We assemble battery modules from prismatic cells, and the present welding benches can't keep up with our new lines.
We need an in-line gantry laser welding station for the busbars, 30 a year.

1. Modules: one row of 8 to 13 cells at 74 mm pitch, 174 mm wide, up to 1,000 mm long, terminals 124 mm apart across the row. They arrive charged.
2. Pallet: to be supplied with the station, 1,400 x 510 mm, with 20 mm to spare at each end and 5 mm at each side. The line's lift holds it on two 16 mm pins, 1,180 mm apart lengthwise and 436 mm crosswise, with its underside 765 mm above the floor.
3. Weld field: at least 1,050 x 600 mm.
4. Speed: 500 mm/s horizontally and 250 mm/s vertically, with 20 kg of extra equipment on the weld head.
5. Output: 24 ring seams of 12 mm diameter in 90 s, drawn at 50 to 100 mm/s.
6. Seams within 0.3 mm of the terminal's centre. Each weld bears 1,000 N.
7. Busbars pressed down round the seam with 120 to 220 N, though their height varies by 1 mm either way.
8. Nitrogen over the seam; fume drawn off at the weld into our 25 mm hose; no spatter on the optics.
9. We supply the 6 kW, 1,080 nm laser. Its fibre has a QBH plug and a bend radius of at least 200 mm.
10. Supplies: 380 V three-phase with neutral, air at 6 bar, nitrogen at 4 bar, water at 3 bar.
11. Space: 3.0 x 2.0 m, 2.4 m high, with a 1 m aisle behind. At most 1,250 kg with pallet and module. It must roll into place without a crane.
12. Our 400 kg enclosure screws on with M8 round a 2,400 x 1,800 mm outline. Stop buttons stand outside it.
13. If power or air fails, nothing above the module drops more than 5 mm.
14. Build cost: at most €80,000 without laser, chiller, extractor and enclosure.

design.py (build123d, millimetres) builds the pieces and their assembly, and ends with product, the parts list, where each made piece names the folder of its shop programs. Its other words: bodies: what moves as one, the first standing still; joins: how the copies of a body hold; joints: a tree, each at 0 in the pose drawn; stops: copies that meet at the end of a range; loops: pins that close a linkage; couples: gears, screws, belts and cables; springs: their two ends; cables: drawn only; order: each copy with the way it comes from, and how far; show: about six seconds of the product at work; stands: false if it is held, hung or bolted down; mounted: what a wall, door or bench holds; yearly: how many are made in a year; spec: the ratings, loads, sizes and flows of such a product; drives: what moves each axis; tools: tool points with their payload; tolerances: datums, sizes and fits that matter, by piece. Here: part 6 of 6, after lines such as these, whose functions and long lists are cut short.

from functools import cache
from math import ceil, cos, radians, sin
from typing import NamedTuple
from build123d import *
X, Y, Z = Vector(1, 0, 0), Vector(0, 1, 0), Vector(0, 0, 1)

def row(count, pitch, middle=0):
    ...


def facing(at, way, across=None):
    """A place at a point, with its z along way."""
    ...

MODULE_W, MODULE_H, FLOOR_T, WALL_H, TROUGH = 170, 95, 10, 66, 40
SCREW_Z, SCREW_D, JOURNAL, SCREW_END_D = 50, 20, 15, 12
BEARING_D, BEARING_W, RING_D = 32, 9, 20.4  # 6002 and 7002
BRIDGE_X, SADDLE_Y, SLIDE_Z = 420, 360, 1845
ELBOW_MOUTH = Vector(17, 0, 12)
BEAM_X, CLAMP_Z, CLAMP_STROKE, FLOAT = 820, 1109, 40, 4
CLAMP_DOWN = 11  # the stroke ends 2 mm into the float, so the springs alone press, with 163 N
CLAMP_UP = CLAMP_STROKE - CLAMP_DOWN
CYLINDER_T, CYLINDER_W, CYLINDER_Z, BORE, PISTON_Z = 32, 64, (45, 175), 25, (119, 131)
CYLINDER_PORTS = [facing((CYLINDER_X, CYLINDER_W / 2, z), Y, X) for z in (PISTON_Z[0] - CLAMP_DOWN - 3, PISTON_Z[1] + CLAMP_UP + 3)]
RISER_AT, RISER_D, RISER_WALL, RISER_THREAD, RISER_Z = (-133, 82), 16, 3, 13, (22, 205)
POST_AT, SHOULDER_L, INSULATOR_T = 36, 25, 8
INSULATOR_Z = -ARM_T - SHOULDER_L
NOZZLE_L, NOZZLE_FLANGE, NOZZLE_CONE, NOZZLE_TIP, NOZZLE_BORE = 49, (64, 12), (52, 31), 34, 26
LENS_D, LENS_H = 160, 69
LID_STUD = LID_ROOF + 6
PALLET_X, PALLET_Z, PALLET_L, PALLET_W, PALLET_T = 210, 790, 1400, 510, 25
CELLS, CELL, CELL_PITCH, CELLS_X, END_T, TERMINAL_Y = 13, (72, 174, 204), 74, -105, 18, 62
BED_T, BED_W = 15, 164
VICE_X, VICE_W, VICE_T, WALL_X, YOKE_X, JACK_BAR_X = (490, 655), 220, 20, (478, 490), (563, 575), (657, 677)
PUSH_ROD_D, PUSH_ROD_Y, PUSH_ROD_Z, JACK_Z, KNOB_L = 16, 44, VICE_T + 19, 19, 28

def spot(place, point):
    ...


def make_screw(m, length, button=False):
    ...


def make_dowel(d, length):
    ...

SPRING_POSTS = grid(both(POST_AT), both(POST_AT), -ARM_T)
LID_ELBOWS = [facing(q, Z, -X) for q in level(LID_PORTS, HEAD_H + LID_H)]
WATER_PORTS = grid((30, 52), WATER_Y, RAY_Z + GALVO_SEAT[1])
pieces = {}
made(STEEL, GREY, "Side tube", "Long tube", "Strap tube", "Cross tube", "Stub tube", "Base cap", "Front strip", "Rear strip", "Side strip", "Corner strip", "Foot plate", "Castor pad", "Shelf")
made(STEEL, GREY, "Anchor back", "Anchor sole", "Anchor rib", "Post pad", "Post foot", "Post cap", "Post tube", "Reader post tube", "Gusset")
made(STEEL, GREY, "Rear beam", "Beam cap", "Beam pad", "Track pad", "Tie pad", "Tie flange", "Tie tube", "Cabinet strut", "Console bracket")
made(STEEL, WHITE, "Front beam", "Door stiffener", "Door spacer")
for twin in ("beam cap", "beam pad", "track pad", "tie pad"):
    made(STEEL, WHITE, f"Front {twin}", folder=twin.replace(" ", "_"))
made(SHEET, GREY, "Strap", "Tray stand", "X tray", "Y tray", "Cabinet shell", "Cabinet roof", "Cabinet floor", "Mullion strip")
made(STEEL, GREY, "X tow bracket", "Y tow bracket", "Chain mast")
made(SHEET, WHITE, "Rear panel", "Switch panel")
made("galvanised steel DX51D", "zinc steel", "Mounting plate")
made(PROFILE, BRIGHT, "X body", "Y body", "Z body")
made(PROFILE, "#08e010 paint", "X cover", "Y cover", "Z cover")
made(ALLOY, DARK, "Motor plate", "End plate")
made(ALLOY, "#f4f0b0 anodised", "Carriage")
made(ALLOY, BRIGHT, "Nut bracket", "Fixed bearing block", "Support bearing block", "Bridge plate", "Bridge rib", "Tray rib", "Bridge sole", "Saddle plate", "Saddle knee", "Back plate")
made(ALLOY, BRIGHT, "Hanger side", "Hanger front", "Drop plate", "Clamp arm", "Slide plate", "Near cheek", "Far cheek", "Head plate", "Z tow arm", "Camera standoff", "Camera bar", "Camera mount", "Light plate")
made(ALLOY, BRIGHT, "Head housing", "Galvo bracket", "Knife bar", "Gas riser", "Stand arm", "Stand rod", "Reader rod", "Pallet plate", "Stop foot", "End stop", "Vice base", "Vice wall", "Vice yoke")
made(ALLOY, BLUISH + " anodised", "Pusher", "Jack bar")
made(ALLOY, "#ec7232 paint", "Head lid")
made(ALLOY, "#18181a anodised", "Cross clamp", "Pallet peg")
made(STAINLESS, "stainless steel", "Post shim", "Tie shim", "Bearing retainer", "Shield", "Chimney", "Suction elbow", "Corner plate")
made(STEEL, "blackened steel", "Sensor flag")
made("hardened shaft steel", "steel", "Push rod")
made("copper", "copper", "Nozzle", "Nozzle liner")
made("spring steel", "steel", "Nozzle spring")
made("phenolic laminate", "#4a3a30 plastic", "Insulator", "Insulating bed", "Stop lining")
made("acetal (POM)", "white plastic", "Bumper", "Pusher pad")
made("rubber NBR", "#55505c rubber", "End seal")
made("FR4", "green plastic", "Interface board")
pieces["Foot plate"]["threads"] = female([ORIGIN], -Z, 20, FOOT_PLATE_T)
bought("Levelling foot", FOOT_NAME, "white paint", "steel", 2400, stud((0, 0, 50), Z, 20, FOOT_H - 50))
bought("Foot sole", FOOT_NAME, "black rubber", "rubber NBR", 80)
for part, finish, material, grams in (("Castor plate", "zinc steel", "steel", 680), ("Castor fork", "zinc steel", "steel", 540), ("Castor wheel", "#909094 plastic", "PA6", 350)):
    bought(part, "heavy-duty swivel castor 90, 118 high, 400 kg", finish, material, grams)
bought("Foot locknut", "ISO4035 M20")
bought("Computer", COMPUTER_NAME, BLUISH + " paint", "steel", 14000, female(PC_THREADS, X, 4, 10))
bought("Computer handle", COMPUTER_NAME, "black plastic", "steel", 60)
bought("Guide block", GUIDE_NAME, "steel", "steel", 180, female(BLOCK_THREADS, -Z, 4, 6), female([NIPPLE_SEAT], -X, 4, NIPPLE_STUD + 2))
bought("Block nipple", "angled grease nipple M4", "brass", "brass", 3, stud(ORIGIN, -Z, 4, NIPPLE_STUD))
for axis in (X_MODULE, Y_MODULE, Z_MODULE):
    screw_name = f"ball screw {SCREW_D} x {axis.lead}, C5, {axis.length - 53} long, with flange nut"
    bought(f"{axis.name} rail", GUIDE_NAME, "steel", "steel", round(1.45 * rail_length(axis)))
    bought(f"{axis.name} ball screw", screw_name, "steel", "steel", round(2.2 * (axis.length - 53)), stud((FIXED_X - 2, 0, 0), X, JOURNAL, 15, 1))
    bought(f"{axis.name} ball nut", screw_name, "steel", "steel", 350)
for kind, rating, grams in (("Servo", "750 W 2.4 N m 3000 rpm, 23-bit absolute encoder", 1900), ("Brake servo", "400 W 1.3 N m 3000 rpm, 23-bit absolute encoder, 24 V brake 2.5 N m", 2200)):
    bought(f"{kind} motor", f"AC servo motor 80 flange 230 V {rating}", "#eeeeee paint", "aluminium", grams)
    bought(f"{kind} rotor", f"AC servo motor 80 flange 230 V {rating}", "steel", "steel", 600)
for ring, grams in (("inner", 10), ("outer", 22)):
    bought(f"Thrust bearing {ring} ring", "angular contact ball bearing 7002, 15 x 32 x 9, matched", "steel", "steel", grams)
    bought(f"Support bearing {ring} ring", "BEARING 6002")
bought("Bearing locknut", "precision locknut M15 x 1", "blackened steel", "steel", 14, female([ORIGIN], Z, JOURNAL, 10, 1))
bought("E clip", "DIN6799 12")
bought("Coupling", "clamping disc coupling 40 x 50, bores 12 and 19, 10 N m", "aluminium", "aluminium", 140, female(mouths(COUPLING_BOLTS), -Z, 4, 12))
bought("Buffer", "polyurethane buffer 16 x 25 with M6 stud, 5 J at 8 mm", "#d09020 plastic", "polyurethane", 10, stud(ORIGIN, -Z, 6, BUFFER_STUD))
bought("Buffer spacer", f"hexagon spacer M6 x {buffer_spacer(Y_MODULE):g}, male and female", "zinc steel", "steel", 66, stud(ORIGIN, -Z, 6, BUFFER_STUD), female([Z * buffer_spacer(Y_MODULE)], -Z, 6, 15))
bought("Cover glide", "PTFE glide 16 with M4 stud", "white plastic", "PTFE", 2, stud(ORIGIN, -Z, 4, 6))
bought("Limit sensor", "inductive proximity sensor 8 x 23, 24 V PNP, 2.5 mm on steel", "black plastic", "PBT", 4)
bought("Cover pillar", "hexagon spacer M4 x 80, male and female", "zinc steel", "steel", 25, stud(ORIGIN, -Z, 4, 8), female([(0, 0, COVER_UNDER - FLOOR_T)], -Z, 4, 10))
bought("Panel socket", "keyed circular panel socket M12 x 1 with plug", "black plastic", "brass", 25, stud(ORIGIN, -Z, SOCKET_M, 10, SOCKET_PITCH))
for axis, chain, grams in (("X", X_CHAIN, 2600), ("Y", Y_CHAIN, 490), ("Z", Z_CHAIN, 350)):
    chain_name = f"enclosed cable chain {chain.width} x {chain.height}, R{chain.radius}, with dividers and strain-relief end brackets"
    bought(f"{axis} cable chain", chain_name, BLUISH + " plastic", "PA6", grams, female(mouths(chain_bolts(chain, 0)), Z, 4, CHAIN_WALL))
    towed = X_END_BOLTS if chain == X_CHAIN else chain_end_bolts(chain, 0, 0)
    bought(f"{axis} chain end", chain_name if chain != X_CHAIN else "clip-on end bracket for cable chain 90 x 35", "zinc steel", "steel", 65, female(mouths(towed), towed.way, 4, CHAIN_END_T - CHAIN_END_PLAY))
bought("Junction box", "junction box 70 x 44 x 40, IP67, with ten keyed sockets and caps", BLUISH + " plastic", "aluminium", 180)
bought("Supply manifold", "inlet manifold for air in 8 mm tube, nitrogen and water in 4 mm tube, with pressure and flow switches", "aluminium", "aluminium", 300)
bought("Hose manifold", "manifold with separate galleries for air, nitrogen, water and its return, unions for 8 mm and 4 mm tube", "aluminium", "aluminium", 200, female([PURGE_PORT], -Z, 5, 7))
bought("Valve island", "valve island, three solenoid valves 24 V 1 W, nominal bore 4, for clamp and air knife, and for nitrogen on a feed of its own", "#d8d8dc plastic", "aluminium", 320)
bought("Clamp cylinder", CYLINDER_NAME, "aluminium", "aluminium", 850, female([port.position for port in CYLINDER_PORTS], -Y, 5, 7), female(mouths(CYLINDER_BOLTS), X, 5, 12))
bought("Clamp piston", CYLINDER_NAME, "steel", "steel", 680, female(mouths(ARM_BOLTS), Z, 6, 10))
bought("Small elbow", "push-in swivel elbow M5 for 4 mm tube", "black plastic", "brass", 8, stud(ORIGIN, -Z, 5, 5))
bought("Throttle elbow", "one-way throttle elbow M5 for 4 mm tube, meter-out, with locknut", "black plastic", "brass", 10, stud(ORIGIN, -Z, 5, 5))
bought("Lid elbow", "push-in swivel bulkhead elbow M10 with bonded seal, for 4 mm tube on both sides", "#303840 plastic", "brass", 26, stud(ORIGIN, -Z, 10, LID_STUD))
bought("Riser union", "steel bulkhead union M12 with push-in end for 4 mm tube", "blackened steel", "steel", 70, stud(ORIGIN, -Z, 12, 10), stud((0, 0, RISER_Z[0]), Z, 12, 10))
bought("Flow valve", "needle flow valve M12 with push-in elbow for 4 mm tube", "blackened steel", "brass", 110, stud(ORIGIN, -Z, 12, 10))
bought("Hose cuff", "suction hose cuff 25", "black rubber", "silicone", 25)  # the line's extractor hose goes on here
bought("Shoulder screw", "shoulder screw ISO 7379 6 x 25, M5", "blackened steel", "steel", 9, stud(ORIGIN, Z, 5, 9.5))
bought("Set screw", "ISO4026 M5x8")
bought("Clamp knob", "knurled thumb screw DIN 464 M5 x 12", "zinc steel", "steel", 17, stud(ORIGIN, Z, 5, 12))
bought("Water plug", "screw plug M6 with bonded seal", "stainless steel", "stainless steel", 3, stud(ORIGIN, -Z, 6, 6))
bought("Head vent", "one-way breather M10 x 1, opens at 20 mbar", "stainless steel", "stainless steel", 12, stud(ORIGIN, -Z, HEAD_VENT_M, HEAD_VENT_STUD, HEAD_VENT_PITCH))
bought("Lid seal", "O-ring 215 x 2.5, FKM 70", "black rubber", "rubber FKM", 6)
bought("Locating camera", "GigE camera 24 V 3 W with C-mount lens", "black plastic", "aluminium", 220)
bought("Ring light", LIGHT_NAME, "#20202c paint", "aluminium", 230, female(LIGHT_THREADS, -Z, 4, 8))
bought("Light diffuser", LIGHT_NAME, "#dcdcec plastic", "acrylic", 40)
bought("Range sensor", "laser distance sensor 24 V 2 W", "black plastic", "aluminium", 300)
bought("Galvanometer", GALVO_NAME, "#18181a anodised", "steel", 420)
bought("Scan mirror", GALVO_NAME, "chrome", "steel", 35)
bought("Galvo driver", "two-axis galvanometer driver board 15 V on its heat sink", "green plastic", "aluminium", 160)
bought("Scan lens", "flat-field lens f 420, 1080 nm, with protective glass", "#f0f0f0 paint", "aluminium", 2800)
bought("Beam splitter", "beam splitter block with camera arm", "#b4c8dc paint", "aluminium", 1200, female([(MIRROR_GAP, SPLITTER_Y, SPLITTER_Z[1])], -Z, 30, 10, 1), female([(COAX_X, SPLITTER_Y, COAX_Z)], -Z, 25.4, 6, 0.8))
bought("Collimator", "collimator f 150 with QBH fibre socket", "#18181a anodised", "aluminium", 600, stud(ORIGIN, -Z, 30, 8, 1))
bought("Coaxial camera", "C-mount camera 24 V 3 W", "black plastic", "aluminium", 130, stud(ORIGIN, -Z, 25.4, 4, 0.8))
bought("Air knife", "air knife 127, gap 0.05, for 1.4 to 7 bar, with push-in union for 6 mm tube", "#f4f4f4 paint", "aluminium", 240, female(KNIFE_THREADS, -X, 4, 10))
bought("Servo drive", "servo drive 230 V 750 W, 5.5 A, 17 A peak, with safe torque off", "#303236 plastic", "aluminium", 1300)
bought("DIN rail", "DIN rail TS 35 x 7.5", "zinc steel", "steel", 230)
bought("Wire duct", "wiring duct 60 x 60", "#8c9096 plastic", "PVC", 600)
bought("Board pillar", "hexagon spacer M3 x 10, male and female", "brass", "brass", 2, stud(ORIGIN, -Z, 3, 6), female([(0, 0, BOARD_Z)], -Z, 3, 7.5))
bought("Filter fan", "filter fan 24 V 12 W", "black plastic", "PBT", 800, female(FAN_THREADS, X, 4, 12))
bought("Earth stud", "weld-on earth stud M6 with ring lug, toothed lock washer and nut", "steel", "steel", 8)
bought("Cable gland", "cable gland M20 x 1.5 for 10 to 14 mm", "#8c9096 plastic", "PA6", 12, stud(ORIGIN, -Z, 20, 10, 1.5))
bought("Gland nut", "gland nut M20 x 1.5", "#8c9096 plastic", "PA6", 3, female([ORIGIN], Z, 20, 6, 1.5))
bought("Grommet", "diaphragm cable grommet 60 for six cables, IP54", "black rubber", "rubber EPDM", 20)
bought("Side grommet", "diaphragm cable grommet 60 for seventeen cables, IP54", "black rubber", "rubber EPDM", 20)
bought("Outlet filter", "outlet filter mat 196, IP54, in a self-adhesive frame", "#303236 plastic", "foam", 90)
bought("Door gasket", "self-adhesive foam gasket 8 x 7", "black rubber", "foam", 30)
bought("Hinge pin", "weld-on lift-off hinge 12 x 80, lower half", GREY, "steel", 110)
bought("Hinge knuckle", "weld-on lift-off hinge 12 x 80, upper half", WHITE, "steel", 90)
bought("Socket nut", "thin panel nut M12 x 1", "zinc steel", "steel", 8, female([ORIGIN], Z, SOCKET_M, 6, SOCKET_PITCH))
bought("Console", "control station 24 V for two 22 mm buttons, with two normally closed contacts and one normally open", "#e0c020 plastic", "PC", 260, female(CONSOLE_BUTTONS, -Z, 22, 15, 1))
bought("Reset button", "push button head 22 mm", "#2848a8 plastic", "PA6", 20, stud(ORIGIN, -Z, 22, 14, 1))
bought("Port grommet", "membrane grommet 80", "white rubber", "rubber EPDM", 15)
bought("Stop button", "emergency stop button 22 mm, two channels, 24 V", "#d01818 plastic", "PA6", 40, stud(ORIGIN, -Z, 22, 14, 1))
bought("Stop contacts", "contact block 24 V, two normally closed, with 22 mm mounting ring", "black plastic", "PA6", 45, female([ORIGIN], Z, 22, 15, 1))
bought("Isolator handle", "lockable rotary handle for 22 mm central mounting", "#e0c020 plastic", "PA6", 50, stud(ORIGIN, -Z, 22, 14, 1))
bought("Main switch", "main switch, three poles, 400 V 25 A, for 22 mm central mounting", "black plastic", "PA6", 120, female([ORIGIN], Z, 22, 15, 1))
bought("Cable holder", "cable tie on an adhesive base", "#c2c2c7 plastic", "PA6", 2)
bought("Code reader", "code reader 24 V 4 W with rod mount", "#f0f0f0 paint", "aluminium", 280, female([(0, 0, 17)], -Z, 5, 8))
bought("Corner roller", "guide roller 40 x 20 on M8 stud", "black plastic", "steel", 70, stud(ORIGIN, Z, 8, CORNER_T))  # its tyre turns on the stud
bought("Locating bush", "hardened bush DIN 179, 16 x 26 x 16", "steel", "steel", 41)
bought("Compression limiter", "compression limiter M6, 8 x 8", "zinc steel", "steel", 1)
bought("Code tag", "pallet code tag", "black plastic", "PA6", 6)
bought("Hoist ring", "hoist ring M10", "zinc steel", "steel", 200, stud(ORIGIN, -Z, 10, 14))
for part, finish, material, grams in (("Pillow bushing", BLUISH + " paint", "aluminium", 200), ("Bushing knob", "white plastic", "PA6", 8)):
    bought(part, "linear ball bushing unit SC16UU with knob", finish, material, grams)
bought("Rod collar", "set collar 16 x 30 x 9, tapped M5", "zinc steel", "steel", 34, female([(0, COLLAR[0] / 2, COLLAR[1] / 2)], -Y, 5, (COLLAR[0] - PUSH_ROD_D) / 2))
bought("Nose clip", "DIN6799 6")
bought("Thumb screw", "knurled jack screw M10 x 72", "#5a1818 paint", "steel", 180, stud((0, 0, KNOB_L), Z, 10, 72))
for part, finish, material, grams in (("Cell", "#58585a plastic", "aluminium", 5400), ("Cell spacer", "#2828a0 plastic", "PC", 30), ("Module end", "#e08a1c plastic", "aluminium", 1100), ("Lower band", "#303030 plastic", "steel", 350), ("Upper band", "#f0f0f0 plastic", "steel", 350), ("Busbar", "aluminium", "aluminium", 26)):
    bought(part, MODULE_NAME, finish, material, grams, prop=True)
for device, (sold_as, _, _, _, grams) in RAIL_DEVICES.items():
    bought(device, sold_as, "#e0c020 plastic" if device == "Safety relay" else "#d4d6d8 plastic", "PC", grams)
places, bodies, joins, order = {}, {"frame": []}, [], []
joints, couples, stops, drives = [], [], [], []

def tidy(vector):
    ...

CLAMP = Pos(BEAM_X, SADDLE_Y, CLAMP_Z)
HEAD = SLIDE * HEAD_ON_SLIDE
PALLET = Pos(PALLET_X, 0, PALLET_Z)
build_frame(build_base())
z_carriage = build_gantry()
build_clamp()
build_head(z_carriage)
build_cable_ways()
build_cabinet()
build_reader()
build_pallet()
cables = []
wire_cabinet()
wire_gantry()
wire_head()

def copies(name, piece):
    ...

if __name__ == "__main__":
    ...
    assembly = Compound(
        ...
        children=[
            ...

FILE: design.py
            *copies("Button screw M4x12", make_screw(4, 12, True)),  # Button screw M4x12
            *copies("Button screw M5x16", make_screw(5, 16, True)),  # Button screw M5x16
            *copies("Button screw M6x12", make_screw(6, 12, True)),  # Button screw M6x12
            *copies("Button screw M6x16", make_screw(6, 16, True)),  # Button screw M6x16
            *copies("Button screw M6x20", make_screw(6, 20, True)),  # Button screw M6x20
            *copies("Button screw M10x30", make_screw(10, 30, True)),  # Button screw M10x30
            *copies("Cap screw M3x6", make_screw(3, 6)),  # Cap screw M3x6
            *copies("Cap screw M3x10", make_screw(3, 10)),  # Cap screw M3x10
            *copies("Cap screw M3x35", make_screw(3, 35)),  # Cap screw M3x35
            *copies("Cap screw M4x8", make_screw(4, 8)),  # Cap screw M4x8
            *copies("Cap screw M4x12", make_screw(4, 12)),  # Cap screw M4x12
            *copies("Cap screw M4x16", make_screw(4, 16)),  # Cap screw M4x16
            *copies("Cap screw M4x20", make_screw(4, 20)),  # Cap screw M4x20
            *copies("Cap screw M4x30", make_screw(4, 30)),  # Cap screw M4x30
            *copies("Cap screw M4x45", make_screw(4, 45)),  # Cap screw M4x45
            *copies("Cap screw M5x16", make_screw(5, 16)),  # Cap screw M5x16
            *copies("Cap screw M5x20", make_screw(5, 20)),  # Cap screw M5x20
            *copies("Cap screw M5x22", make_screw(5, 22)),  # Cap screw M5x22
            *copies("Cap screw M5x25", make_screw(5, 25)),  # Cap screw M5x25
            *copies("Cap screw M5x45", make_screw(5, 45)),  # Cap screw M5x45
            *copies("Cap screw M6x20", make_screw(6, 20)),  # Cap screw M6x20
            *copies("Cap screw M6x25", make_screw(6, 25)),  # Cap screw M6x25
            *copies("Cap screw M6x35", make_screw(6, 35)),  # Cap screw M6x35
            *copies("Cap screw M6x45", make_screw(6, 45)),  # Cap screw M6x45
            *copies("Cap screw M8x16", make_screw(8, 16)),  # Cap screw M8x16
            *copies("Cap screw M8x22", make_screw(8, 22)),  # Cap screw M8x22
            *copies("Cap screw M8x40", make_screw(8, 40)),  # Cap screw M8x40
            *copies("Cap screw M10x20", make_screw(10, 20)),  # Cap screw M10x20
            *copies("Cap screw M12x25", make_screw(12, 25)),  # Cap screw M12x25
            *copies("Dowel 6x24", make_dowel(6, 24)),  # Dowel 6x24
            *copies("Dowel 10x30", make_dowel(10, 30)),  # Dowel 10x30
        ]
    )


def weld_cycle(cell, side):
    """Moves to one terminal, presses the busbar down, draws the seam with the mirrors and lifts off."""
    x = PALLET_X + row(CELLS, CELL_PITCH, CELLS_X)[cell] - BEAM_X
    touch = PALLET_Z + BED_T + CELL[2] + 5 - (CLAMP_Z + INSULATOR_Z - NOZZLE_L)
    return [
        {"move": {"x": x, "y": side * TERMINAL_Y - SADDLE_Y}, "seconds": 1.8},
        {"move": {"clamp": touch}, "seconds": 0.6},
        {"move": {"clamp": -CLAMP_DOWN, "nozzle float": touch + CLAMP_DOWN}, "seconds": 0.1},
        *[{"move": {"mirror 1": a, "mirror 2": b}, "seconds": 0.1} for a, b in ((0.4, 0), (0, 0.4), (-0.4, 0), (0, -0.4), (0.4, 0))],
        {"move": {"clamp": touch, "nozzle float": 0, "mirror 1": 0}, "seconds": 0.1},
        {"move": {"clamp": CLAMP_UP}, "seconds": 0.6},
    ]


def inside_elbow(place):
    return tidy(spot(place, ELBOW_MOUTH - X * 2))


product = {
    "name": "Gantry laser welding station for battery busbars",
    "yearly": 30,
    "pieces": pieces,
    "bodies": bodies,
    "joins": joins,
    "joints": joints,
    "couples": couples,
    "loops": [{"between": ["jack screw", "pusher"], "at": tidy(spot(PALLET, (sum(YOKE_X) / 2, 0, JACK_Z))), "axis": tidy(X)}],
    "stops": stops,
    "drives": drives,
    "springs": [{"copy": f"Nozzle spring-{k + 1}", "from": ["clamp", tidy(spot(CLAMP, q))], "to": ["nozzle", tidy(spot(CLAMP, q - Z * (SHOULDER_L - INSULATOR_T)))]} for k, q in enumerate(SPRING_POSTS)],
    "tools": [{"on": "Scan lens-1", "at": tidy(spot(HEAD, (0, 0, 4 - LENS_H))), "payload_kg": 20}],
    # Supply rails
    #   380 V three-phase with neutral and earth, 20 A: cable through the cabinet's floor, covered supply terminals, main switch, circuit breaker.
    #   230 V, 4 x 5.5 A: breaker, two contactors in series, servo drives. 230 V, 6 A: control breaker to both supplies and the computer.
    #   Neutral: supply terminals, neutral terminals, and a lead each to the drives, both supplies and the computer's way on the terminal block.
    #   24 V, 10 A: control supply to the interface board, which has its own fuse, and to the fuse terminals: 2 A each for the logic controller
    #   with all that it feeds, the safety relay and the fan, 0.5 A for the cameras. +-15 V, 5 A: scanner supply to galvo driver.
    #   The terminal block takes only switched 230 V, eleven cores; all low voltage lies on the signal terminals, on a rail of their own.
    # Loads
    #   Front and rear X motors and encoders: drives 1 and 2, a power and an encoder cable each, out through the side grommet.
    #   Y and Z motors and encoders: drives 3 and 4, terminals, a motor and an encoder cable each in the loom, junction boxes on bridge and saddle.
    #   Every power cable carries an earth core, which bonds the motors, the bridge and the saddle.
    #   Z brake, 24 V 0.4 A: its current runs through the safety relay's delayed contacts and then relay K1 of the interface board,
    #   which drive 4's brake output works; the brake's cores lie in the Z motor's cable.
    #   Twelve limit and home sensors: each module's socket, interface board, logic controller's inputs.
    #   Valves and piston switches, ring light and range sensor: logic controller, a cable of the loom to each of two junction boxes.
    #   Cameras: computer, signal terminals, and an unbroken cable each, whose pairs carry its 24 V too.
    #   The clamp's valve lifts it when dead, and X and Y move only while the upper piston switch is made.
    #   Z comes down only while the head stands beside the module. Behind a limit sensor the drives brake X and Y at 6 m/s2.
    #   Galvanometers: galvo driver in the head, with a supply cable and a data cable from the computer's scanner card in the loom. Code reader: logic controller.
    #   Pressure and flow switches of air, nitrogen and water: a lead to the logic controller, which bars the laser without them.
    #   Laser: gate and power from the scanner card to the third socket on the cabinet's side.
    # Stop circuit
    #   Two channels run through the console's stop button, the cabinet's and the first side socket, which takes the enclosure's door
    #   switches and stop buttons. The safety relay at once opens the laser's interlock, on the second socket, and has the drives brake;
    #   0.1 s later it opens both safe-torque-off inputs of each drive, both contactors and the Z brake's current.
    #   Only the console's reset button closes it again, and only if both contactors' mirror contacts are shut.
    # Earth: earth terminals to a stud each on mounting plate, cabinet, both doors and base, and to each drive, both supplies and the terminal block.
    # Air, nitrogen and water run from the supply manifold to the saddle's manifold in four hoses. The fibre, which needs a radius
    # of 200, and the fume hose belong to the laser source and the extractor, and hang from the enclosure's roof
    # The air's hose is the thick one, so that the clamp keeps its pressure while the air knife blows.
    # The chains carry only the loom's continuous-flex cables and tubes, which are clamped at both ends of each chain.
    "cables": cables,
    # Weldments are finished and painted before anything is screwed to them, and the cables are laid last.
    "order": order,
    "show": [{"move": {"clamp": CLAMP_UP}, "seconds": 0.5}, {"move": {"z": -165}, "seconds": 1.2}] + weld_cycle(11, 1) + weld_cycle(1, -1) + [{"move": {"x": 0, "y": 0, "z": 0}, "seconds": 2.4}],
    # The station stands on its feet, and the floor holds it by its four anchors. The conveyor line's lift holds the pallet by its bushes
    "stands": False,
    "mounted": [f"Anchor sole-{k}" for k in (1, 2, 3, 4)] + ["Pallet plate-1"],

    "tolerances": {
        "Fixed bearing block": {"general": "ISO 2768-mK", "datums": [[-12, 0, FLOOR_T]], "features": [{"at": [-BEARING_W, 0, SCREW_Z], "size": "H7", "position": 0.05, "ra": 0.8}]},
        "Support bearing block": {"general": "ISO 2768-mK", "datums": [[-12, 0, FLOOR_T]], "features": [{"at": [-BEARING_W, 0, SCREW_Z], "size": "H7", "position": 0.05, "ra": 0.8}]},
        "together": [["Carriage", plate] for plate in ("Bridge plate", "Saddle plate", "Slide plate")]
        + [["Post pad", "Post foot"], ["Post cap", "Beam pad"], ["Post cap", "Front beam pad"], ["Tie flange", "Tie pad"], ["Tie flange", "Front tie pad"]]
        + [[f"{axis} body", f"{kind} bearing block"] for axis in "XYZ" for kind in ("Fixed", "Support")]
        + [["X body", "Track pad"], ["X body", "Front track pad"], ["Y body", "Bridge plate"], ["Z body", "Back plate"]]
        + [["Head plate", "Near cheek"], ["Head plate", "Head housing"], ["Galvo bracket", "Head housing"]],
    },
    "spec": {
        "grams": 990000,  # an estimate: 725 kg of frame and axes, 125 kg of cabinet and computer, 140 kg of pallet and module
        "size": [2660, 1800, 2100],
        "volts": 380,
        "watts": 3500,
        "flows": [
            {"of": "air", "bar": 6, "in": inside_elbow(CLAMP * CYLINDER_PORTS[1]), "out": tidy(spot(CLAMP * CYLINDER_PORTS[1], -Z * CYLINDER_W / 2)), "bore": 2},
            *[{"of": "water", "bar": 3, "in": inside_elbow(HEAD * elbow), "out": tidy(spot(HEAD * elbow, Z * (2 - LID_STUD))), "bore": 2} for elbow in LID_ELBOWS[::2]],
            {"of": "water", "bar": 3, "in": inside_elbow(HEAD * facing(WATER_PORTS[0], Z, Y)), "out": inside_elbow(HEAD * facing(WATER_PORTS[1], Z, Y)), "bore": 2},
            {"of": "nitrogen", "bar": 4, "in": tidy(spot(CLAMP, (RISER_AT[0], RISER_AT[1] + 34, RISER_Z[1] + 36))), "out": tidy(spot(CLAMP, (*RISER_AT, -20))), "bore": 3},
        ],
    },
}
